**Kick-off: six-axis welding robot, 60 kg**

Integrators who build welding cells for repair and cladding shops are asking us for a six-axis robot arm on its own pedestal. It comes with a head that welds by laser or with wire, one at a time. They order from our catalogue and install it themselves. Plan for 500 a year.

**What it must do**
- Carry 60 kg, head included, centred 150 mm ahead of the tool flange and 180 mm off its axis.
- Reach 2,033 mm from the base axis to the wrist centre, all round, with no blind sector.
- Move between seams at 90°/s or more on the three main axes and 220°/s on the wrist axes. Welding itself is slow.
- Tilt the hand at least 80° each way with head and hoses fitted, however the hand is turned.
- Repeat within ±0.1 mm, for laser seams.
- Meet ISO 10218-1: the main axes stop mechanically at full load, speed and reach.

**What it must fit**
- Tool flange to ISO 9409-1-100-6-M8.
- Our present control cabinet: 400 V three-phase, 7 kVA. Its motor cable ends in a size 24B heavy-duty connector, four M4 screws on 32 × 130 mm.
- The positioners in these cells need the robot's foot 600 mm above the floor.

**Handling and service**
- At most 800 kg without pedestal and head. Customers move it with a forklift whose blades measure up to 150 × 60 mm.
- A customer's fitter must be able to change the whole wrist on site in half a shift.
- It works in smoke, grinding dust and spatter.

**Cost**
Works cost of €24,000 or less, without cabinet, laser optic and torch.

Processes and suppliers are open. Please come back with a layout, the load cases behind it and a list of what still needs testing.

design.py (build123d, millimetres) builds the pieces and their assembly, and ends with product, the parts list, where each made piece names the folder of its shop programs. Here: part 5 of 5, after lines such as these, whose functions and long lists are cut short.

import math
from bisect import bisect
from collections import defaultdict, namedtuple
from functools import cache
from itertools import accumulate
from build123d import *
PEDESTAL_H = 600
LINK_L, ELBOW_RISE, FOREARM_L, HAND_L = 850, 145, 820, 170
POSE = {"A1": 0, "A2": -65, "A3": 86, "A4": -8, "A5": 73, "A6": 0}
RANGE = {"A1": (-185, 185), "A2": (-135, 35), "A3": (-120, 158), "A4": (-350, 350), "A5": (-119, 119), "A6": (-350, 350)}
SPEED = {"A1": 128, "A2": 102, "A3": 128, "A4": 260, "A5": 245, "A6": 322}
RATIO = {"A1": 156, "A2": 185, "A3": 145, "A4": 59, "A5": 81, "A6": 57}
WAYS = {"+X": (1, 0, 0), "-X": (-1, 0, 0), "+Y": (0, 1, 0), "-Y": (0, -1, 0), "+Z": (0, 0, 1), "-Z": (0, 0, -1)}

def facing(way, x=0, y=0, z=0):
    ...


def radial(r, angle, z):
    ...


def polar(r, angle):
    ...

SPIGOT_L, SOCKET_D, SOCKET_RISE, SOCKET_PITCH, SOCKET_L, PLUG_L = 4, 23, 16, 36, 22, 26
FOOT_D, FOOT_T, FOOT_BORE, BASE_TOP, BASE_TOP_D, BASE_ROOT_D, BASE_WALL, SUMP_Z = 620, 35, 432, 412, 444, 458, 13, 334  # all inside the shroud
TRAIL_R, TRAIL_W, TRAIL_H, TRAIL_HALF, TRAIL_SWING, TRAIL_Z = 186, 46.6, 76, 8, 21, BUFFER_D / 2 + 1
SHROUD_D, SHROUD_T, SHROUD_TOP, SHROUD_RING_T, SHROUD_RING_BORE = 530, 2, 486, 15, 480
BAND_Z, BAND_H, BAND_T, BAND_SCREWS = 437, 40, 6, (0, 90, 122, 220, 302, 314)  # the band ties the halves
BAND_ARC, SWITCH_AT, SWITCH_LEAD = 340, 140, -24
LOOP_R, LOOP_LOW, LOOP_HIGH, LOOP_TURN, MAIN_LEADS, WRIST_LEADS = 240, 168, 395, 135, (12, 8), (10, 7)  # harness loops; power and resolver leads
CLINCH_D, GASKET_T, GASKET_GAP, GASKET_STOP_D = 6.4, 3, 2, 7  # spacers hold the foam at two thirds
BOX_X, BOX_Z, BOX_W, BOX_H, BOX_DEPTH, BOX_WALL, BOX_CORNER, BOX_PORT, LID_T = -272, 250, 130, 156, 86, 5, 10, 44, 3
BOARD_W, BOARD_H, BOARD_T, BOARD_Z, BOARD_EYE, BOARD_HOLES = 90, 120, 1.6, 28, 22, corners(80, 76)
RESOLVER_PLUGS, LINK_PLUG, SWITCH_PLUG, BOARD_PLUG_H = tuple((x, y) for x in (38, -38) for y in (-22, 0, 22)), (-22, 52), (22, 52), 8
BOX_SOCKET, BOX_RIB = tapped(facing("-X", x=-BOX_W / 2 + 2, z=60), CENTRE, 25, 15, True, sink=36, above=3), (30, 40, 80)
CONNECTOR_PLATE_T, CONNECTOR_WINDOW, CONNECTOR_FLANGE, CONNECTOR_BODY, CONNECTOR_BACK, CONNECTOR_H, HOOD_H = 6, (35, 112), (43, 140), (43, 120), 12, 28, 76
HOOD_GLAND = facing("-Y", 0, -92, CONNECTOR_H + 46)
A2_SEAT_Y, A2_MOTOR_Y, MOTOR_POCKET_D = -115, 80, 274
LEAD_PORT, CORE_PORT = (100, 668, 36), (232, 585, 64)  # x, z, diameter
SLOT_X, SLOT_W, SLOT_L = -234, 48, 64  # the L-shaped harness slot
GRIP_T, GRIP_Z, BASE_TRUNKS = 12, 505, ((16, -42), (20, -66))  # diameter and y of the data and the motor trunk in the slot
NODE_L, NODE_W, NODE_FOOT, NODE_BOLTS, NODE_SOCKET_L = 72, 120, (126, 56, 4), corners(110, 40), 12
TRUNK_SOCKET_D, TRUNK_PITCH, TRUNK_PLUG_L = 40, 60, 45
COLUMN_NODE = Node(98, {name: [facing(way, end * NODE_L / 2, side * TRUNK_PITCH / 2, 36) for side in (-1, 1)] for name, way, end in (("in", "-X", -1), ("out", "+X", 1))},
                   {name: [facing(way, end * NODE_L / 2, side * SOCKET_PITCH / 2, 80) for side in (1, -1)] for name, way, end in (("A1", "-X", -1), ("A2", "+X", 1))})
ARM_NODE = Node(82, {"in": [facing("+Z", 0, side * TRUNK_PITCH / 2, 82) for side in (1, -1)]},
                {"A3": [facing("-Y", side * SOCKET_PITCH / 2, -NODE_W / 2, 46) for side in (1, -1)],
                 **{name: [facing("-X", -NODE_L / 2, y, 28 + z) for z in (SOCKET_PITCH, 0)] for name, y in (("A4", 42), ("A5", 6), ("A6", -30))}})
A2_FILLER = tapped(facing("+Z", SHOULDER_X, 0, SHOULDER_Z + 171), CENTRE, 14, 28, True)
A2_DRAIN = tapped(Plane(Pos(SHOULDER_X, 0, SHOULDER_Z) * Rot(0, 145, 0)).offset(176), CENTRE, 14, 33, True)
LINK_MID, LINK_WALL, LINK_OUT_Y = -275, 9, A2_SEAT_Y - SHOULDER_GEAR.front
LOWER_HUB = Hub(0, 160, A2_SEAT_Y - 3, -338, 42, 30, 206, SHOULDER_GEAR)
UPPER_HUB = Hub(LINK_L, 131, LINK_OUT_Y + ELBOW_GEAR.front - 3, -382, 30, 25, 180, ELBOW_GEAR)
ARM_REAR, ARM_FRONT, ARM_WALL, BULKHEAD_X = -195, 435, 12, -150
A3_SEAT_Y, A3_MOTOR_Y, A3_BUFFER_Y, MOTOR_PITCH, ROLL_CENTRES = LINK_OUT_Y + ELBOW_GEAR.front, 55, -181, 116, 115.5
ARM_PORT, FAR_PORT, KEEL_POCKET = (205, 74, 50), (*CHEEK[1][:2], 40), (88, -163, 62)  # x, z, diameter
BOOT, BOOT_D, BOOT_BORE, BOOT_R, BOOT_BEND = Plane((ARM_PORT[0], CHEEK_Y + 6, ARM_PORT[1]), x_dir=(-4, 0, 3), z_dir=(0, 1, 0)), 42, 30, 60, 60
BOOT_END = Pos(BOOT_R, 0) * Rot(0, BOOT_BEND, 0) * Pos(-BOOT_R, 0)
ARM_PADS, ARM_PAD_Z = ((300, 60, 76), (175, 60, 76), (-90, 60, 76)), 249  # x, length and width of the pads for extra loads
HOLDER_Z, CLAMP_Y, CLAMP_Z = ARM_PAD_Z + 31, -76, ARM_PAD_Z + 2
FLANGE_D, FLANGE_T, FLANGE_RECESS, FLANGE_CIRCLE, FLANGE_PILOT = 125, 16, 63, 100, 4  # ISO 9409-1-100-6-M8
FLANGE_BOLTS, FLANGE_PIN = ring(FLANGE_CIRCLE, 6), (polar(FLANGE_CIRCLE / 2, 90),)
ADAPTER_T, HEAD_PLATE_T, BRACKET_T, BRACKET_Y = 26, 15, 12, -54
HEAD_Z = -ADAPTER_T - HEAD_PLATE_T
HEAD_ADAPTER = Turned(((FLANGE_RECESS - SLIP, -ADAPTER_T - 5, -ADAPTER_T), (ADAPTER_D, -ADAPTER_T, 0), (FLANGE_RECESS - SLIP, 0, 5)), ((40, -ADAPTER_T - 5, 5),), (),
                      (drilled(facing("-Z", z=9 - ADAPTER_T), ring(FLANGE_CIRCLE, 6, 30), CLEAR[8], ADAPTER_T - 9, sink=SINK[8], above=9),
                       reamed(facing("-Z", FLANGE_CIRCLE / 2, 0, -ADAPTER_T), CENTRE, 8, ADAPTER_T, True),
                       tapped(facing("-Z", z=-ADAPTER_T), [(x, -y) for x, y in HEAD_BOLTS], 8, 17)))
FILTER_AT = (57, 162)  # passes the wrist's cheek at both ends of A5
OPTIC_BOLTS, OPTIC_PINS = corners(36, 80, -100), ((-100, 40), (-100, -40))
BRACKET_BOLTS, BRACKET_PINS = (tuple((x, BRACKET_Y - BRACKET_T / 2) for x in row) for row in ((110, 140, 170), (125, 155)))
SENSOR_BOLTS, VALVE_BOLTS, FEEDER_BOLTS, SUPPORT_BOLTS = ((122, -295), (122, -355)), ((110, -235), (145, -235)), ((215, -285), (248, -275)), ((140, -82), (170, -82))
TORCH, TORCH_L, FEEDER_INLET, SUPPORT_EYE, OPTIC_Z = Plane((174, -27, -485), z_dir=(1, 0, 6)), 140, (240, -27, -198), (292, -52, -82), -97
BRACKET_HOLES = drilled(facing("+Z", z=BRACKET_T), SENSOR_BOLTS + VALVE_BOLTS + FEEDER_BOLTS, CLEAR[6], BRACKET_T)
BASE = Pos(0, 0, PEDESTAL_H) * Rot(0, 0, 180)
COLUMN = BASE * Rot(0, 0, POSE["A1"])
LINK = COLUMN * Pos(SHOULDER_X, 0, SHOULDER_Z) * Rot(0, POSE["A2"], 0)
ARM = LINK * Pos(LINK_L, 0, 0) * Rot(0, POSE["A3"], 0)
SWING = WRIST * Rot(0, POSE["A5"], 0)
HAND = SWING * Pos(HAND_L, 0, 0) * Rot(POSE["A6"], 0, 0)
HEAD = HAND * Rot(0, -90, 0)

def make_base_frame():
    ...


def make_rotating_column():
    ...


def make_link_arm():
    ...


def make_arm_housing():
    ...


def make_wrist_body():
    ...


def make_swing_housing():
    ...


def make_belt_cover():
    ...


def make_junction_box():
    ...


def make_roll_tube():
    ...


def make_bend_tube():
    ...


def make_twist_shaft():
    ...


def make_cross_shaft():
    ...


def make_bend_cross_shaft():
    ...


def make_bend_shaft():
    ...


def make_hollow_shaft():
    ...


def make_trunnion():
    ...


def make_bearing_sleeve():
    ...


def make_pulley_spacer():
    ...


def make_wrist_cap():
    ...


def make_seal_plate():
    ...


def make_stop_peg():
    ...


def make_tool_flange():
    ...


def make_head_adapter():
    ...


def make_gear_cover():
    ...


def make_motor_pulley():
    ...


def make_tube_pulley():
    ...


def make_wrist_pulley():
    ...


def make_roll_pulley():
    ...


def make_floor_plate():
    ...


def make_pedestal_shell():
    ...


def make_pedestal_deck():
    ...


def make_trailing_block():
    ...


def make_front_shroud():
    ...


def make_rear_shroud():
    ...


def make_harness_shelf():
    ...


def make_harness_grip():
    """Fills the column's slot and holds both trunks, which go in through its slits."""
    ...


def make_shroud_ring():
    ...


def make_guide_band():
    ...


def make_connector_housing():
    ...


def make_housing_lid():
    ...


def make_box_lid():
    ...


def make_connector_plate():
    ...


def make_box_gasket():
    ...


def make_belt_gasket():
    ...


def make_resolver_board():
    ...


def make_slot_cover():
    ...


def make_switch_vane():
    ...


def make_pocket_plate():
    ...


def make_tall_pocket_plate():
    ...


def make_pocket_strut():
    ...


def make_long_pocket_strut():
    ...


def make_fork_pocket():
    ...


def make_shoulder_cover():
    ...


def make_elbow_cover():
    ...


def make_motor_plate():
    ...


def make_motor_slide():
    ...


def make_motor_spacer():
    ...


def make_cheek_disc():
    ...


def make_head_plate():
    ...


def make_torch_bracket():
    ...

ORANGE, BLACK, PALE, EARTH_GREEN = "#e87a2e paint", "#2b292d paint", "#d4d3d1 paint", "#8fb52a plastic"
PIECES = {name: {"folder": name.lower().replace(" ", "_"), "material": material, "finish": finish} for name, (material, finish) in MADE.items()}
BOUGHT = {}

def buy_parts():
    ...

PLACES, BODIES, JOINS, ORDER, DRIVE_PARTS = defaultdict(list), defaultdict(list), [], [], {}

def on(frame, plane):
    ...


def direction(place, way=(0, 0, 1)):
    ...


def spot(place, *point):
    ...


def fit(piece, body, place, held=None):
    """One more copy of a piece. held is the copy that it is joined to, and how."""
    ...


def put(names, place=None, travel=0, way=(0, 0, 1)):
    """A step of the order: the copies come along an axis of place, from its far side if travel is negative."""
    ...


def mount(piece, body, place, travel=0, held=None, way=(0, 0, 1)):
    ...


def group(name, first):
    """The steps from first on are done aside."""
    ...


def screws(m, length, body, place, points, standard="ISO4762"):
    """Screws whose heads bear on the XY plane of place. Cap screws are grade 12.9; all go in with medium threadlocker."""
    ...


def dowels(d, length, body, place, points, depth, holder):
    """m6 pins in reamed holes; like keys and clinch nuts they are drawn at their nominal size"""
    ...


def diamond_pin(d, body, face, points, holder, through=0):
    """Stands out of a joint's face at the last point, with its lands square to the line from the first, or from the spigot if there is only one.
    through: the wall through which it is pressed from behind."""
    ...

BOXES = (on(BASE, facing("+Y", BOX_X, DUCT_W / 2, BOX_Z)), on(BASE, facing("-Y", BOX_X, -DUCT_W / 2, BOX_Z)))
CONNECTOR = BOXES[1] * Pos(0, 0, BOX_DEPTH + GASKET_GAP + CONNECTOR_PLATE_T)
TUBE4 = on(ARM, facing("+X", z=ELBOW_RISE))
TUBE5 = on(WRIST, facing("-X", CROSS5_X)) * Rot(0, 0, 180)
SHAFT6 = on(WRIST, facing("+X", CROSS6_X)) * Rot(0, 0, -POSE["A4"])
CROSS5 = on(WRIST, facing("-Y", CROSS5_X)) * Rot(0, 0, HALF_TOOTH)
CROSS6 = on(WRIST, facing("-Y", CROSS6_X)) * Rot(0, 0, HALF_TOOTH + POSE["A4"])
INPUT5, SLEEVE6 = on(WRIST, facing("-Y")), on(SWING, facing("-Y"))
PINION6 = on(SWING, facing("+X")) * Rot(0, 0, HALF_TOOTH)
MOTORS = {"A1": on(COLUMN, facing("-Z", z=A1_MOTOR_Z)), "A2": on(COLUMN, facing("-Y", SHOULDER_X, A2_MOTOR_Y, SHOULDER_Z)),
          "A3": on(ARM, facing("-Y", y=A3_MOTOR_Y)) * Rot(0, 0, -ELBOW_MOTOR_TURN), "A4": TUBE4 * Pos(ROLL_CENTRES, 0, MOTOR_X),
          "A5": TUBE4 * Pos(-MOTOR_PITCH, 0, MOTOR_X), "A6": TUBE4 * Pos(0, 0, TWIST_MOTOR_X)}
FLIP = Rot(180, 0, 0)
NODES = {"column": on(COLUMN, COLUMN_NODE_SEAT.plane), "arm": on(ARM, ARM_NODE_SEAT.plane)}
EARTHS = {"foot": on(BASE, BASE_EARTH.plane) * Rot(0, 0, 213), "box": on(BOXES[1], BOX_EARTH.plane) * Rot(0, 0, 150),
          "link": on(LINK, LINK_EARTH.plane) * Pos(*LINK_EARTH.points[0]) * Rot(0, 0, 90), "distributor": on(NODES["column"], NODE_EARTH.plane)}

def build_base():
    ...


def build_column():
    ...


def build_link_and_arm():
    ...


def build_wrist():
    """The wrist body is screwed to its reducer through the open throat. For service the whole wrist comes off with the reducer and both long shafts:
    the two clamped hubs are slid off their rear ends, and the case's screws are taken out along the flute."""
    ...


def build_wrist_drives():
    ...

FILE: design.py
def build_head():
    face = on(HAND, facing("+X"))
    diamond_pin(8, "flange", face, FLANGE_PIN, "Tool flange-1")
    adapter = mount("Head adapter", "flange", HEAD, -20)
    screws(8, 30, "flange", on(HEAD, HEAD_ADAPTER.cuts[0].plane), HEAD_ADAPTER.cuts[0].points)
    diamond_pin(8, "flange", on(HEAD, facing("-Z", z=-ADAPTER_T)), ((FLANGE_CIRCLE / 2, 0),), adapter)
    first = len(ORDER)
    top, side = HEAD * Pos(0, 0, -ADAPTER_T), on(HEAD, facing("-Y", y=BRACKET_Y))
    plate = mount("Head plate", "flange", HEAD * Pos(0, 0, HEAD_Z))
    for pins in (OPTIC_PINS, BRACKET_PINS):
        dowels(6, 20, "flange", top, pins[:1], HEAD_PLATE_T + 7, plate)
        diamond_pin(6, "flange", top, pins, plate, HEAD_PLATE_T)
    put(fit("Torch bracket", "flange", side), HEAD, -20)
    screws(6, 30, "flange", top, BRACKET_BOLTS)
    mount("Air filter", "flange", top * Pos(*FILTER_AT), 15)
    put(fit("Seam sensor", "flange", HEAD), side, -20)
    put([fit("Gas valve", "flange", HEAD), fit("Gas gauge", "flange", on(HEAD, facing("+Y", 158, -26, -178)))], side, -20)
    put(fit("Wire feeder", "flange", HEAD), side, -20)
    put(fit("Torch", "flange", HEAD), on(HEAD, TORCH), -20)
    screws(6, 20, "flange", side * Pos(0, 0, BRACKET_T), BRACKET_HOLES.points)
    put(fit("Hose support", "flange", HEAD), side, 20)
    screws(6, 20, "flange", side * Pos(0, 0, BRACKET_T + 8), SUPPORT_BOLTS)
    optic = [fit("Laser optic", "flange", HEAD), fit("Fibre coupler", "flange", HEAD)]
    ORDER.append({"put": optic, "path": [direction(HEAD, (0, 0, -10)), direction(HEAD, (0, 200, 0))]})
    screws(6, 25, "flange", top, OPTIC_BOLTS)
    put(group("welding head", first), HEAD, -130)
    screws(8, 30, "flange", HEAD * Pos(0, 0, HEAD_Z) * FLIP, HEAD_ADAPTER.cuts[2].points)


def copies(piece, shape=None):
    return [place * (BOUGHT[piece] if shape is None else shape) for place in PLACES[piece]]


# ================================================================ cables and hoses
# A station is (body, place, heading); without a heading the cable runs smoothly through it.
def via(body, frame, *points):
    return [(body, Vector(spot(frame, *point)), None) for point in points]


def gate(body, frame, point, way):
    return [(body, Vector(spot(frame, *point)), Vector(direction(frame, WAYS.get(way, way))).normalized())]


def headed(stations):
    out = []
    for k, (body, here, way) in enumerate(stations):
        if way is None:
            back, ahead = here - stations[max(k - 1, 0)][1], stations[min(k + 1, len(stations) - 1)][1] - here
            way = sum((leg / leg.length ** 2 for leg in (back, ahead) if leg.length), Vector()).normalized()
        out.append((body, here, way))
    return out


def abreast(stations, u, v):
    """One strand of a bundle: the route moved aside by u and v."""
    out, side = [], Vector(0.1, 0.2, 1)
    for body, here, way in headed(stations):
        side = (side - way * side.dot(way)).normalized()
        out.append((body, here + side * u + way.cross(side) * v, way))
    return out


def cable(d, stations, finish="black rubber"):
    return {"d": d, "finish": finish, "through": [[body, list(here), list(way)] for body, here, way in headed(stations)]}


def plug(axis, k, body):
    return gate(body, DRIVE_PARTS[axis][2][k], (0, 0, 0), "-Z")


def trunk_plug(body, foot, way):
    return gate(body, on(NODES[body], foot), (0, 0, NODE_SOCKET_L + TRUNK_PLUG_L), way)


def lead_plug(body, foot):
    return gate(body, on(NODES[body], foot), (0, 0, NODE_SOCKET_L + PLUG_L), "+Z")


def lug(name, body, way="+X"):
    return gate(body, EARTHS[name], (15, 0, 4), way)


def base_cables():
    """From the cabinet's plugs to the column. Each trunk lies in a loop whose bend rolls 93 degrees each way inside the shroud"""
    data_box, board_top, contacts = BOXES[0], BOARD_Z + BOARD_T + BOARD_PLUG_H, BOX_DEPTH + GASKET_GAP + CONNECTOR_PLATE_T - CONNECTOR_BACK
    inlet, outlet = ((BOX_SOCKET.plane.origin.X + x, 0, BOX_SOCKET.plane.origin.Z) for x in (14, -52))
    cables = []
    for box, side, (d, slot_y), foot in zip(BOXES, (1, -1), BASE_TRUNKS, COLUMN_NODE.trunks["in"][::-1]):
        lower = [(*polar(LOOP_R, 180 + side * angle), LOOP_LOW + rise) for angle, rise in ((10, 52 + 14 * side), (40, 8), (65, 0), (100, 0), (LOOP_TURN, 12))]
        upper = [(*polar(LOOP_R, 180 + side * angle), LOOP_HIGH) for angle in (LOOP_TURN, 100, 65, 22 + 14 * side)]
        cables.append(cable(d, gate("base", box, (0, 0, board_top if box is data_box else contacts), "-Z") + gate("base", box, (0, 0, -20), "-Z")
                            + via("base", BASE, (-255, 50 * side, BOX_Z + 6 * side), *lower, (*polar(LOOP_R, 180 + side * (LOOP_TURN + 27)), (LOOP_LOW + LOOP_HIGH) / 2), upper[0])
                            + via("column", COLUMN, *upper[1:]) + gate("column", COLUMN, (SLOT_X, slot_y, GRIP_Z), "+Z")
                            + via("column", COLUMN, (SLOT_X + 17 - 9 * side, slot_y - 74 - 7 * side, 591 - 3 * side)) + trunk_plug("column", foot, "-Z")))
    cables.append(cable(18, gate("base", data_box, outlet, "-X") + gate("base", BASE, (-450, 230, BOX_Z - 63), "-Z") + gate("base", BASE, (-470, 245, -470), "-Z")
                        + gate("base", BASE, (-590, 250, 10 - PEDESTAL_H), "-X"), "dark grey rubber"))
    cables.append(cable(26, gate("base", on(CONNECTOR, HOOD_GLAND), (0, 0, 0), "+Z") + via("base", BASE, (-330, -338, -200)) + gate("base", BASE, (-430, -330, -430), (-1, 0, -2))
                        + gate("base", BASE, (-590, -320, 14 - PEDESTAL_H), "-X"), "dark grey rubber"))
    cables.append(cable(3, lug("box", "base") + via("base", BOXES[1], (-25, -34, 42)) + gate("base", BOXES[1], (-8, -44, contacts), "+Z"), EARTH_GREEN))
    cables.append(cable(6, lug("foot", "base") + via("base", BASE, (-96, -303, 42), (-138, -328, 34), (-196, -340, -40), (-250, -305, -400), (-380, -300, -550))
                        + gate("base", BASE, (-590, -275, 10 - PEDESTAL_H), "-X"), EARTH_GREEN))
    for x, y in RESOLVER_PLUGS:
        cables.append(cable(4, gate("base", data_box, (x / 8, y / 5, board_top), "+Z") + via("base", data_box, (0.56 * x, 0.6 * y, board_top + 15))
                            + gate("base", data_box, (x, y, board_top), "-Z"), "grey rubber"))
    cables.append(cable(5, gate("base", data_box, inlet, "+X") + gate("base", data_box, (LINK_PLUG[0], 28, inlet[2]), "+Y") + gate("base", data_box, (*LINK_PLUG, board_top), "-Z"), "grey rubber"))
    switch = on(BASE, radial(SHROUD_D / 2, SWITCH_AT, BAND_Z + SWITCH_LEAD))
    cables.append(cable(3, gate("base", switch, (0, 0, 0), "-Z") + via("base", BASE, (*polar(252, SWITCH_AT + 3), 408), (*polar(256, SWITCH_AT + 8), 385), (*polar(254, 160), 320), (-275, 62, 285), (-284, 110, 258))
                        + gate("base", data_box, (0, 12, 2), "+Z") + gate("base", data_box, (0, 9.5, BOARD_Z), "+Z") + via("base", data_box, (11, 31, 60))
                        + gate("base", data_box, (*SWITCH_PLUG, board_top), "-Z"), "grey rubber"))
    return cables


def column_cables():
    """Leads of A1 and A2, and the two trunks that enter the link arm on the axis of A2 and leave it on that of A3."""
    through_hood = (via("column", COLUMN, (188, -180, 588)) + gate("column", COLUMN, (CORE_PORT[0], -100, CORE_PORT[1]), "+Y")
                    + via("column", COLUMN, (190, 70, 620), (122, 152, 658)) + gate("column", COLUMN, (LEAD_PORT[0], 205, LEAD_PORT[1]), "+Y")
                    + via("column", COLUMN, (115, 268, 735), (189, 255, 860)))
    climb = (via("column", COLUMN, (222, -282, 556), (290, -370, 615), (308, -425, 715)) + gate("link arm", LINK, (0, LOWER_HUB.outer, 0), (2, 3, 0))
             + via("link arm", LINK, (100, LINK_MID, 0), (420, LINK_MID - 10, 0), (LINK_L - 90, LINK_MID - 15, 0)) + gate("link arm", LINK, (LINK_L, UPPER_HUB.outer, 0), "-Y")
             + via("arm", ARM, (125, -490, 55), (300, -410, 145)))
    cables = []
    for k, (lead, trunk, side) in enumerate(zip(MAIN_LEADS, (18, 14), (1, -1))):
        cables.append(cable(lead, lead_plug("column", COLUMN_NODE.leads["A1"][k]) + via("column", COLUMN, (-112 - 16 * k, -155 - 17 * k, 610 + 14 * k)) + plug("A1", k, "column")))
        cables.append(cable(lead, lead_plug("column", COLUMN_NODE.leads["A2"][k]) + abreast(through_hood, 6 * side, 0) + plug("A2", k, "column")))
        cables.append(cable(trunk, trunk_plug("column", COLUMN_NODE.trunks["out"][k], "+Z") + abreast(climb, 9 * side, 0) + trunk_plug("arm", ARM_NODE.trunks["in"][k], "-Z")))
    cables.append(cable(4, lug("distributor", "column") + abreast(climb[:4], 0, 11) + via("link arm", LINK, (34, -286, 34), (44, -250, 40))
                        + lug("link", "link arm", "-X"), EARTH_GREEN))
    return cables

def arm_cables():
    """The leads of A3 cross the arm; those of the wrist motors run back through a clamp."""
    across = (via("arm", ARM, (305, -230, 15), (282, -235, 27)) + gate("arm", ARM, (FAR_PORT[0], -130, FAR_PORT[1]), "+Y") + gate("arm", ARM, BOOT.origin, "+Y")
              + gate("arm", on(ARM, BOOT) * BOOT_END, (0, 0, 5), "+Z"))
    back = (gate("arm", ARM, (ARM_PADS[1][0] + 10, CLAMP_Y, CLAMP_Z), "-X") + gate("arm", ARM, (ARM_PADS[1][0] - 10, CLAMP_Y, CLAMP_Z), "-X")
            + via("arm", ARM, (-20, -62, 257)))
    cables = [cable(lead, lead_plug("arm", ARM_NODE.leads["A3"][k]) + abreast(across, 6 - 12 * k, 0) + plug("A3", k, "arm")) for k, lead in enumerate(MAIN_LEADS)]
    for n, axis in enumerate(("A4", "A5", "A6")):
        for k, lead in enumerate(WRIST_LEADS):
            strand = lead_plug("arm", ARM_NODE.leads[axis][k]) + abreast(back, *polar(6 + 4 * k, 120 * n + 60 * k))
            over_plate = (ARM.inverse() * DRIVE_PARTS[axis][2][k]).position.Y * 0.8
            cables.append(cable(lead, strand + via("arm", ARM, (-110, over_plate / 2 - 30, 257), (ARM_REAR, over_plate, 241)) + plug(axis, k, "arm")))
    return cables


def process_hoses():
    """From the holder on the arm, in a hanging loop, to the head: torch cable, laser fibre, leads of drive and sensor, gas hose, valve lead and air hose."""
    package = (gate("arm", ARM, (ARM_PADS[0][0] + 18, 0, HOLDER_Z), "-X") + gate("arm", ARM, (ARM_PADS[0][0] - 18, 0, HOLDER_Z), "-X")
               + via("arm", ARM, (195, -95, 290), (225, -230, 225), (280, -275, 70), (320, -262, -45), (410, -212, -90), (490, -175, -28), (560, -175, 35), (650, -190, 20))
               + via("flange", HEAD, (-150, -165, 30), (20, -160, 8)))
    strands = ((22, (0, 7.5), via("flange", HEAD, (112, -110, 36), (205, -50, 8), (240, -27, -90)) + gate("flange", HEAD, FEEDER_INLET, "-Z")),
               (14, (0, -11.5), via("flange", HEAD, (200, -110, 0), (322, -62, 44), (372, -18, 2), (305, 0, -78)) + gate("flange", HEAD, (204, 0, OPTIC_Z), "-X")),
               (8, (12.5, -5), via("flange", HEAD, (190, -120, 14), (275, -70, 0)) + gate("flange", HEAD, SUPPORT_EYE, "-Z") + gate("flange", HEAD, (286, -44, -252), "-Z")),
               (8, (-12.5, -5), via("flange", HEAD, (70, -120, -40), (68, -50, -165)) + gate("flange", HEAD, (105, -20, -270), "-Z")),
               (6, (-15, 2.5), via("flange", HEAD, (62, -132, -50), (56, -70, -185)) + gate("flange", HEAD, (96, -42, -245), "+X")),
               (4, (-9.5, -12.5), via("flange", HEAD, (56, -124, -54), (52, -78, -190)) + gate("flange", HEAD, (96, -42, -258), "+X")),
               (6, (15, 2.5), via("flange", HEAD, (92, -95, -8), (108, 0, -18), (80, 100, -20)) + gate("flange", HEAD, (FILTER_AT[0], FILTER_AT[1] - 13, 5 - ADAPTER_T), "+Y")))
    return [cable(d, abreast(package, *place) + tail) for d, place, tail in strands] + [
        cable(6, gate("flange", HEAD, (160, -42, -250), "+X") + gate("flange", HEAD, (186, -42, -250), "+X")),
        cable(5, gate("flange", HEAD, (128, -15, -182), (-4, 1, 2)) + gate("flange", HEAD, (68, 15, -138), "-X") + gate("flange", HEAD, (48, 20, -160), "-Z")  # the gauge's tube
              + via("flange", HEAD, (88, 18, -213)) + gate("flange", HEAD, (112, -30, -238), "-Y")),
        cable(6, gate("flange", HEAD, (*FILTER_AT, -ADAPTER_T - 12), "-Z") + via("flange", HEAD, (20, 125, -68)) + gate("flange", HEAD, (-24, 56, -66), "-Y"), "white plastic")]


def hinge(name, parent, child, place, way=(0, 0, 1)):
    joint = {"name": name, "type": "hinge", "on": parent, "moves": child, "at": list(place.position), "axis": direction(place, way)}
    if name in RANGE:
        joint["range"] = [limit - POSE[name] for limit in RANGE[name]]
    return joint


def drive(axis, rated, peak, **more):
    return {"joint": axis, "by": list(DRIVE_PARTS[axis][:2]), "rated": rated, "peak": peak, "speed": SPEED[axis], "brake": True, **more}


if __name__ == "__main__":
    buy_parts()
    build_base()
    build_column()
    build_link_and_arm()
    build_wrist()
    build_wrist_drives()
    build_head()

    assembly = Compound(children=[
        *copies("Floor plate", make_floor_plate()),  # Floor plate
        *copies("Pedestal shell", make_pedestal_shell()),  # Pedestal shell
        *copies("Pedestal deck", make_pedestal_deck()),  # Pedestal deck
        *copies("Base frame", make_base_frame()),  # Base frame
        *copies("Trailing block", make_trailing_block()),  # Trailing block
        *copies("Shroud ring", make_shroud_ring()),  # Shroud ring
        *copies("Connector housing", make_connector_housing()),  # Connector housing
        *copies("Housing lid", make_housing_lid()),  # Housing lid
        *copies("Rear shroud", make_rear_shroud()),  # Rear shroud
        *copies("Harness shelf", make_harness_shelf()),  # Harness shelf
        *copies("Guide band", make_guide_band()),  # Guide band
        *copies("Front shroud", make_front_shroud()),  # Front shroud
        *copies("Junction box", make_junction_box()),  # Junction box
        *copies("Resolver board", make_resolver_board()),  # Resolver board
        *copies("Box gasket", make_box_gasket()),  # Box gasket
        *copies("Box lid", make_box_lid()),  # Box lid
        *copies("Connector plate", make_connector_plate()),  # Connector plate
        *copies("Rotating column", make_rotating_column()),  # Rotating column
        *copies("Stop peg", make_stop_peg()),  # Stop peg
        *copies("Switch vane", make_switch_vane()),  # Switch vane
        *copies("Harness grip", make_harness_grip()),  # Harness grip
        *copies("Slot cover", make_slot_cover()),  # Slot cover
        *copies("Pocket plate", make_pocket_plate()),  # Pocket plate
        *copies("Pocket strut", make_pocket_strut()),  # Pocket strut
        *copies("Fork pocket", make_fork_pocket()),  # Fork pocket
        *copies("Tall pocket plate", make_tall_pocket_plate()),  # Tall pocket plate
        *copies("Long pocket strut", make_long_pocket_strut()),  # Long pocket strut
        *copies("Link arm", make_link_arm()),  # Link arm
        *copies("Arm housing", make_arm_housing()),  # Arm housing
        *copies("Shoulder cover", make_shoulder_cover()),  # Shoulder cover
        *copies("Elbow cover", make_elbow_cover()),  # Elbow cover
        *copies("Roll tube", make_roll_tube()),  # Roll tube
        *copies("Roll pulley", make_roll_pulley()),  # Roll pulley
        *copies("Seal plate", make_seal_plate()),  # Seal plate
        *copies("Wrist body", make_wrist_body()),  # Wrist body
        *copies("Bend cross shaft", make_bend_cross_shaft()),  # Bend cross shaft
        *copies("Cross shaft", make_cross_shaft()),  # Cross shaft
        *copies("Bend tube", make_bend_tube()),  # Bend tube
        *copies("Bearing sleeve", make_bearing_sleeve()),  # Bearing sleeve
        *copies("Wrist cap", make_wrist_cap()),  # Wrist cap
        *copies("Cheek disc", make_cheek_disc()),  # Cheek disc
        *copies("Twist shaft", make_twist_shaft()),  # Twist shaft
        *copies("Gear cover", make_gear_cover()),  # Gear cover
        *copies("Swing housing", make_swing_housing()),  # Swing housing
        *copies("Tool flange", make_tool_flange()),  # Tool flange
        *copies("Hollow shaft", make_hollow_shaft()),  # Hollow shaft
        *copies("Trunnion", make_trunnion()),  # Trunnion
        *copies("Bend shaft", make_bend_shaft()),  # Bend shaft
        *copies("Wrist pulley", make_wrist_pulley()),  # Wrist pulley
        *copies("Pulley spacer", make_pulley_spacer()),  # Pulley spacer
        *copies("Belt gasket", make_belt_gasket()),  # Belt gasket
        *copies("Belt cover", make_belt_cover()),  # Belt cover
        *copies("Tube pulley", make_tube_pulley()),  # Tube pulley
        *copies("Motor plate", make_motor_plate()),  # Motor plate
        *copies("Motor slide", make_motor_slide()),  # Motor slide
        *copies("Motor pulley", make_motor_pulley()),  # Motor pulley
        *copies("Motor spacer", make_motor_spacer()),  # Motor spacer
        *copies("Head adapter", make_head_adapter()),  # Head adapter
        *copies("Head plate", make_head_plate()),  # Head plate
        *copies("Torch bracket", make_torch_bracket()),  # Torch bracket
        *copies("Sword pin"),  # Sword pin
        *copies("Oil plug"),  # Oil plug
        *copies("Base reducer case"),  # Base reducer case
        *copies("Base reducer carrier"),  # Base reducer carrier
        *copies("Base reducer seal"),  # Base reducer seal
        *copies("Base reducer bearing"),  # Base reducer bearing
        *copies("Base reducer disc"),  # Base reducer disc
        *copies("Base reducer crank"),  # Base reducer crank
        *copies("Base reducer O-ring"),  # Base reducer O-ring
        *copies("Carrier O-ring 64"),  # Carrier O-ring 64
        *copies("Carrier O-ring 180"),  # Carrier O-ring 180
        *copies("Base buffer"),  # Base buffer
        *copies("Buffer"),  # Buffer
        *copies("Buffer set screw"),  # Buffer set screw
        *copies("Clinch nut"),  # Clinch nut
        *copies("Earth lug"),  # Earth lug
        *copies("Zone switch"),  # Zone switch
        *copies("Data grommet"),  # Data grommet
        *copies("Data socket"),  # Data socket
        *copies("Data plug"),  # Data plug
        *copies("Gasket stop"),  # Gasket stop
        *copies("Box grommet"),  # Box grommet
        *copies("Blanking plug"),  # Blanking plug
        *copies("Motor connector"),  # Motor connector
        *copies("Connector hood"),  # Connector hood
        *copies("Main motor housing"),  # Main motor housing
        *copies("Main motor stator"),  # Main motor stator
        *copies("Main motor rotor"),  # Main motor rotor
        *copies("Main motor brake"),  # Main motor brake
        *copies("Main motor resolver"),  # Main motor resolver
        *copies("Main motor cap"),  # Main motor cap
        *copies("Main motor shaft cap"),  # Main motor shaft cap
        *copies("Main motor bearing"),  # Main motor bearing
        *copies("Main motor socket"),  # Main motor socket
        *copies("Motor O-ring"),  # Motor O-ring
        *copies("Base input gear"),  # Base input gear
        *copies("Shoulder reducer case"),  # Shoulder reducer case
        *copies("Shoulder reducer carrier"),  # Shoulder reducer carrier
        *copies("Shoulder reducer seal"),  # Shoulder reducer seal
        *copies("Shoulder reducer bearing"),  # Shoulder reducer bearing
        *copies("Shoulder reducer disc"),  # Shoulder reducer disc
        *copies("Shoulder reducer crank"),  # Shoulder reducer crank
        *copies("Shoulder reducer O-ring"),  # Shoulder reducer O-ring
        *copies("Shoulder input gear"),  # Shoulder input gear
        *copies("Gauge cartridge 61"),  # Gauge cartridge 61
        *copies("Column grommet"),  # Column grommet
        *copies("Distributor"),  # Distributor
        *copies("Arm distributor"),  # Arm distributor
        *copies("Trunk plug"),  # Trunk plug
        *copies("Drain spout"),  # Drain spout
        *copies("Spout cap"),  # Spout cap
        *copies("Gauge cartridge 12"),  # Gauge cartridge 12
        *copies("Elbow reducer case"),  # Elbow reducer case
        *copies("Elbow reducer carrier"),  # Elbow reducer carrier
        *copies("Elbow reducer seal"),  # Elbow reducer seal
        *copies("Elbow reducer bearing"),  # Elbow reducer bearing
        *copies("Elbow reducer disc"),  # Elbow reducer disc
        *copies("Elbow reducer crank"),  # Elbow reducer crank
        *copies("Elbow reducer O-ring"),  # Elbow reducer O-ring
        *copies("Elbow buffer"),  # Elbow buffer
        *copies("Grease nipple"),  # Grease nipple
        *copies("Window plug"),  # Window plug
        *copies("Arm grommet"),  # Arm grommet
        *copies("Lead boot"),  # Lead boot
        *copies("Boot ring"),  # Boot ring
        *copies("Hose holder"),  # Hose holder
        *copies("Cable clamp"),  # Cable clamp
        *copies("Grommet"),  # Grommet
        *copies("Elbow input gear"),  # Elbow input gear
        *copies("Bearing 6909 inner ring"),  # Bearing 6909 inner ring
        *copies("Bearing 6909 outer ring"),  # Bearing 6909 outer ring
        *copies("Needle bearing 30"),  # Needle bearing 30
        *copies("Circlip 68"),  # Circlip 68
        *copies("Key 5x3"),  # Key 5x3
        *copies("Circlip 45"),  # Circlip 45
        *copies("Shaft seal 44"),  # Shaft seal 44
        *copies("Shaft seal 40"),  # Shaft seal 40
        *copies("Carrier O-ring 80"),  # Carrier O-ring 80
        *copies("Carrier O-ring 118"),  # Carrier O-ring 118
        *copies("Cap screw M8x65"),  # Cap screw M8x65
        *copies("Thick washer"),  # Thick washer
        *copies("Cap screw M8x40"),  # Cap screw M8x40
        *copies("Roll input gear"),  # Roll input gear
        *copies("Circlip 42"),  # Circlip 42
        *copies("Bearing 6002 inner ring"),  # Bearing 6002 inner ring
        *copies("Bearing 6002 outer ring"),  # Bearing 6002 outer ring
        *copies("Bearing 6003 inner ring"),  # Bearing 6003 inner ring
        *copies("Bearing 6003 outer ring"),  # Bearing 6003 outer ring
        *copies("Key 5x5"),  # Key 5x5
        *copies("Circlip 35"),  # Circlip 35
        *copies("Circlip 17"),  # Circlip 17
        *copies("Shim pack 32"),  # Shim pack 32
        *copies("Shim pack 35"),  # Shim pack 35
        *copies("Shim pack 47"),  # Shim pack 47
        *copies("Shaft seal 17"),  # Shaft seal 17
        *copies("Mitre gear"),  # Mitre gear
        *copies("Circlip 15"),  # Circlip 15
        *copies("Needle bearing 16"),  # Needle bearing 16
        *copies("Shaft seal 16"),  # Shaft seal 16
        *copies("Shaft seal 32"),  # Shaft seal 32
        *copies("Bearing 6906 inner ring"),  # Bearing 6906 inner ring
        *copies("Bearing 6906 outer ring"),  # Bearing 6906 outer ring
        *copies("Circlip 47"),  # Circlip 47
        *copies("Hollow mitre gear"),  # Hollow mitre gear
        *copies("Circlip 30"),  # Circlip 30
        *copies("Roll reducer case"),  # Roll reducer case
        *copies("Roll reducer carrier"),  # Roll reducer carrier
        *copies("Roll reducer seal"),  # Roll reducer seal
        *copies("Roll reducer bearing"),  # Roll reducer bearing
        *copies("Roll reducer disc"),  # Roll reducer disc
        *copies("Roll reducer crank"),  # Roll reducer crank
        *copies("Cover O-ring"),  # Cover O-ring
        *copies("Wrist buffer"),  # Wrist buffer
        *copies("Circlip 32"),  # Circlip 32
        *copies("End cap"),  # End cap
        *copies("Twist input gear"),  # Twist input gear
        *copies("Twist reducer case"),  # Twist reducer case
        *copies("Twist reducer carrier"),  # Twist reducer carrier
        *copies("Twist reducer seal"),  # Twist reducer seal
        *copies("Twist reducer bearing"),  # Twist reducer bearing
        *copies("Twist reducer disc"),  # Twist reducer disc
        *copies("Twist reducer crank"),  # Twist reducer crank
        *copies("Bend reducer case"),  # Bend reducer case
        *copies("Bend reducer carrier"),  # Bend reducer carrier
        *copies("Bend reducer seal"),  # Bend reducer seal
        *copies("Bend reducer bearing"),  # Bend reducer bearing
        *copies("Bend reducer disc"),  # Bend reducer disc
        *copies("Bend reducer crank"),  # Bend reducer crank
        *copies("Bend reducer O-ring"),  # Bend reducer O-ring
        *copies("Carrier O-ring 32"),  # Carrier O-ring 32
        *copies("Gauge cartridge 18"),  # Gauge cartridge 18
        *copies("Bearing 6907 inner ring"),  # Bearing 6907 inner ring
        *copies("Bearing 6907 outer ring"),  # Bearing 6907 outer ring
        *copies("Bend input gear"),  # Bend input gear
        *copies("Circlip 14"),  # Circlip 14
        *copies("Trunnion O-ring"),  # Trunnion O-ring
        *copies("Sleeve O-ring"),  # Sleeve O-ring
        *copies("Bearing 6818 inner ring"),  # Bearing 6818 inner ring
        *copies("Bearing 6818 outer ring"),  # Bearing 6818 outer ring
        *copies("Twist belt"),  # Twist belt
        *copies("Twist tensioner"),  # Twist tensioner
        *copies("Bend belt"),  # Bend belt
        *copies("Bend tensioner"),  # Bend tensioner
        *copies("Circlip 28"),  # Circlip 28
        *copies("Coupling shaft hub"),  # Coupling shaft hub
        *copies("Clamp collar"),  # Clamp collar
        *copies("Coupling spider"),  # Coupling spider
        *copies("Roll motor belt"),  # Roll motor belt
        *copies("Bend motor belt"),  # Bend motor belt
        *copies("Washer"),  # Washer
        *copies("Wrist motor housing"),  # Wrist motor housing
        *copies("Wrist motor stator"),  # Wrist motor stator
        *copies("Wrist motor rotor"),  # Wrist motor rotor
        *copies("Wrist motor brake"),  # Wrist motor brake
        *copies("Wrist motor resolver"),  # Wrist motor resolver
        *copies("Wrist motor cap"),  # Wrist motor cap
        *copies("Wrist motor shaft cap"),  # Wrist motor shaft cap
        *copies("Wrist motor bearing"),  # Wrist motor bearing
        *copies("Wrist motor socket"),  # Wrist motor socket
        *copies("Set screw"),  # Set screw
        *copies("Slide seal"),  # Slide seal
        *copies("Coupling motor hub"),  # Coupling motor hub
        *copies("Motor plug"),  # Motor plug
        *copies("Air filter"),  # Air filter
        *copies("Seam sensor"),  # Seam sensor
        *copies("Gas valve"),  # Gas valve
        *copies("Gas gauge"),  # Gas gauge
        *copies("Wire feeder"),  # Wire feeder
        *copies("Torch"),  # Torch
        *copies("Hose support"),  # Hose support
        *copies("Laser optic"),  # Laser optic
        *copies("Fibre coupler"),  # Fibre coupler
        *copies("Dowel 20x40"),  # Dowel 20x40
        *copies("Cap screw M20x40"),  # Cap screw M20x40
        *copies("Cap screw M12x55"),  # Cap screw M12x55
        *copies("Cap screw M8x30"),  # Cap screw M8x30
        *copies("Button screw M6x8"),  # Button screw M6x8
        *copies("Cap screw M6x10"),  # Cap screw M6x10
        *copies("Cap screw M6x20"),  # Cap screw M6x20
        *copies("Cap screw M5x10"),  # Cap screw M5x10
        *copies("Button screw M3x8"),  # Button screw M3x8
        *copies("Button screw M4x16"),  # Button screw M4x16
        *copies("Cap screw M4x10"),  # Cap screw M4x10
        *copies("Diamond pin 10x24"),  # Diamond pin 10x24
        *copies("Cap screw M16x50"),  # Cap screw M16x50
        *copies("Button screw M6x16"),  # Button screw M6x16
        *copies("Cap screw M16x60"),  # Cap screw M16x60
        *copies("Cap screw M10x60"),  # Cap screw M10x60
        *copies("Cap screw M12x35"),  # Cap screw M12x35
        *copies("Diamond pin 6x16"),  # Diamond pin 6x16
        *copies("Dowel 6x16"),  # Dowel 6x16
        *copies("Cap screw M10x50"),  # Cap screw M10x50
        *copies("Cap screw M6x12"),  # Cap screw M6x12
        *copies("Cap screw M10x30"),  # Cap screw M10x30
        *copies("Cap screw M10x45"),  # Cap screw M10x45
        *copies("Button screw M8x10"),  # Button screw M8x10
        *copies("Cap screw M12x50"),  # Cap screw M12x50
        *copies("Button screw M5x10"),  # Button screw M5x10
        *copies("Cap screw M8x35"),  # Cap screw M8x35
        *copies("Cap screw M5x12"),  # Cap screw M5x12
        *copies("Cap screw M5x16"),  # Cap screw M5x16
        *copies("Cap screw M5x25"),  # Cap screw M5x25
        *copies("Cap screw M6x16"),  # Cap screw M6x16
        *copies("Cap screw M6x50"),  # Cap screw M6x50
        *copies("Cap screw M5x35"),  # Cap screw M5x35
        *copies("Cap screw M8x45"),  # Cap screw M8x45
        *copies("Cap screw M5x50"),  # Cap screw M5x50
        *copies("Dowel 6x20"),  # Dowel 6x20
        *copies("Cap screw M6x25"),  # Cap screw M6x25
        *copies("Cap screw M8x20"),  # Cap screw M8x20
        *copies("Cap screw M8x150"),  # Cap screw M8x150
        *copies("Diamond pin 8x16"),  # Diamond pin 8x16
        *copies("Cap screw M6x30"),  # Cap screw M6x30
    ])

    product = {
        "name": "Six-axis welding robot, 60 kg",
        "yearly": 500,
        "pieces": PIECES,
        "bodies": dict(BODIES),
        "joins": JOINS,
        # The ranges are the bare robot's. While this head and its hoses are fitted, the controller's software limit switches are set to +-180 degrees on A4 and A6
        # and +-90 on A5, where the head clears the forearm at any A6; between -50 and 15 degrees of A6, A5 is free from -110 to 119.
        "joints": [
            hinge("A1", "base", "column", COLUMN * Pos(0, 0, BASE_TOP)),
            hinge("A2", "column", "link arm", LINK * Pos(0, A2_SEAT_Y, 0), (0, 1, 0)),
            hinge("A3", "link arm", "arm", ARM * Pos(0, A3_SEAT_Y, 0), (0, 1, 0)),
            hinge("A4", "arm", "wrist", TUBE4 * Pos(0, 0, ARM_FRONT)),
            hinge("A5", "wrist", "swing housing", SWING, (0, 1, 0)),
            hinge("A6", "swing housing", "flange", HAND, (1, 0, 0)),
            hinge("A1 rotor", "column", "A1 rotor", MOTORS["A1"]),
            hinge("A2 rotor", "column", "A2 rotor", MOTORS["A2"]),
            hinge("A3 rotor", "arm", "A3 rotor", MOTORS["A3"]),
            hinge("A4 rotor", "arm", "A4 rotor", MOTORS["A4"]),
            hinge("A5 rotor", "arm", "A5 rotor", MOTORS["A5"]),
            hinge("roll tube", "arm", "roll tube", TUBE4),
            hinge("bend tube", "wrist", "bend tube", TUBE5),
            hinge("bend cross shaft", "wrist", "bend cross shaft", CROSS5),
            hinge("bend shaft", "swing housing", "bend shaft", INPUT5),
            hinge("twist shaft", "wrist", "twist shaft", SHAFT6),
            hinge("twist cross shaft", "wrist", "twist cross shaft", CROSS6),
            hinge("hollow shaft", "swing housing", "hollow shaft", SLEEVE6),
            hinge("twist pinion", "swing housing", "twist pinion", PINION6),
            {**hinge("trailing stop", "base", "trailing stop", BASE * Pos(0, 0, BASE_TOP)), "range": [-TRAIL_SWING, TRAIL_SWING]},
        ],
        # The wrist axes are coupled: A4 also turns the motors of A5 and A6 by its own angle, and A5 that of A6, which the controller allows for.
        "couples": [
            {"follows": "A1 rotor", "drive": "A1", "ratio": -RATIO["A1"], "between": ["Base input gear-1", "Base reducer carrier-1"], "unit": True},
            {"follows": "A2 rotor", "drive": "A2", "ratio": -RATIO["A2"], "between": ["Shoulder input gear-1", "Shoulder reducer carrier-1"], "unit": True},
            {"follows": "A3 rotor", "drive": "A3", "ratio": RATIO["A3"], "between": ["Elbow input gear-1", "Elbow reducer carrier-1"], "unit": True},
            {"follows": "roll tube", "drive": "A4", "ratio": RATIO["A4"], "between": ["Roll input gear-1", "Roll reducer carrier-1"], "unit": True},
            {"follows": "A4 rotor", "drive": "roll tube", "between": ["Motor pulley-1", "Roll pulley-1"], "belt": "Roll motor belt-1"},
            {"follows": "bend shaft", "drive": "A5", "ratio": RATIO["A5"], "between": ["Bend input gear-1", "Bend reducer carrier-1"], "unit": True},
            {"follows": "bend cross shaft", "drive": "bend shaft", "between": ["Wrist pulley-3", "Wrist pulley-2"], "belt": "Bend belt-1"},
            {"follows": "bend tube", "drive": "bend cross shaft", "ratio": -1, "between": ["Hollow mitre gear-1", "Mitre gear-1"]},
            {"follows": "A5 rotor", "drive": "bend tube", "between": ["Motor pulley-2", "Tube pulley-1"], "belt": "Bend motor belt-1"},
            {"follows": "twist pinion", "drive": "A6", "ratio": RATIO["A6"], "between": ["Twist input gear-1", "Twist reducer carrier-1"], "unit": True},
            {"follows": "hollow shaft", "drive": "twist pinion", "ratio": -1, "between": ["Hollow mitre gear-2", "Mitre gear-4"]},
            {"follows": "twist cross shaft", "drive": "hollow shaft", "between": ["Wrist pulley-1", "Hollow shaft-1"], "belt": "Twist belt-1"},
            {"follows": "twist shaft", "drive": "twist cross shaft", "ratio": -1, "between": ["Mitre gear-3", "Mitre gear-2"]},
        ],
        "followers": [{"joint": "trailing stop", "between": ["Trailing block-1", "Stop peg-1"], "pushed": True}],
        # Motor torque at standstill x ratio x 0.8, capped by the reducer's rating; 3,400 rpm at most. The A6 motor turns with A5 as well
        "drives": [drive("A1", 3350, 8400), drive("A2", 3700, 9300), drive("A3", 1600, 4000), drive("A4", 310, 800),
                   drive("A5", 320, 800, **{"with": "A4"}), drive("A6", 220, 550, **{"with": "A4"})],
        # The rated load's centre; the head's 13 kg are part of the 60.
        "tools": [{"on": "Tool flange-1", "at": spot(HAND, 150, 0, 180), "payload_kg": 60}],
        # Supply rails, all from the cabinet (3 x 400 V, 7 kVA), whose two-channel stop circuit opens the drive contactors and the brake rail:
        #   motor phases  six fused servo amplifiers, 400 V, which trip on overcurrent and on the winding's thermistor;
        #                 A1 to A3 15 A, 38 A peak, on 2.5 mm2; A4 to A6 4 A, 10 A peak, on 1 mm2
        #   earth         10 mm2 to the lug on the foot; the motor cable's earth core to the lug in its box and to each motor, which earths column and arm;
        #                 4 mm2 from the column distributor to the lug in the link arm
        #   brakes        brake output, 24 V, 5.5 A in all (3 x 1.2 A, 3 x 0.6 A), a 1 mm2 pair in each power lead
        #   logic         24 V, 0.3 A to the resolver board, which has a 500 mA fuse and makes 15 V, 5 V and 3.3 V; the cabinet's battery holds this rail up
        #                 until the brakes have stopped the axes; the board writes the turn counts to its FRAM at every turn, and again when it senses the rail fall
        # Motors and brakes: 24B connector, 20 mm trunk, column distributor, 12 mm leads to A1 and A2; 18 mm trunk, arm distributor, 12 mm to A3, 10 mm to A4 to A6.
        # Resolvers and winding thermistors: screened pairs to the differential inputs J1 to J6 of the resolver board, 16 mm and 14 mm trunks, 8 mm and 7 mm leads.
        # Zone switch: input J8, 3 mm lead. Supply and RS-485 link to the cabinet: J7, 5 mm lead, left junction box.
        # Head: an arc torch and a laser optic, used in turn. The cell's process cabinet feeds the torch cable (300 A on 50 mm2, with the filler wire; back through the
        # work clamp), the fibre, the torch drive (24 V, 2.5 A), the gas valve and the seam sensor (24 V, 0.5 A each), shielding gas and cross-jet air.
        # The hoses are drawn from the holder on the arm onward
        "cables": base_cables() + column_cables() + arm_cables() + process_hoses(),
        "order": ORDER,
        "show": [{"move": {"A1": 35, "A2": -15, "A3": -10, "A4": 50, "A5": -120, "A6": 40}, "seconds": 1.5},
                 {"move": {"A1": 12, "A2": 3, "A3": -4, "A4": 0, "A5": 1, "A6": 12}, "seconds": 1.5},
                 {"move": {"A1": -12, "A2": 3, "A3": -4, "A4": 0, "A5": 1, "A6": -12}, "seconds": 1.2, "steady": True},
                 {"move": {"A1": -12, "A2": 8, "A3": -11, "A4": 0, "A5": 3, "A6": -12}, "seconds": 0.4},
                 {"move": {"A1": 12, "A2": 8, "A3": -11, "A4": 0, "A5": 3, "A6": 12}, "seconds": 1.2, "steady": True},
                 {"move": {"A1": 0, "A2": 0, "A3": 0, "A4": 0, "A5": 0, "A6": 0}, "seconds": 0.8}],
        "stands": False,
        "mounted": ["Floor plate-1"],
        # 680 kg for the robot; pedestal (275 kg) and head (13 kg) are estimates.
        "spec": {"grams": 968000, "volts": 400, "watts": 7000, "mates": [["Tool flange-1", "PCD 100"]],
                 "flows": [{"of": "gear oil", "bar": 0.3, "in": spot(on(COLUMN, A2_FILLER.plane), 0, 0, -18), "out": spot(on(COLUMN, A2_DRAIN.plane), 0, 0, -22), "bore": 8}]},
    }
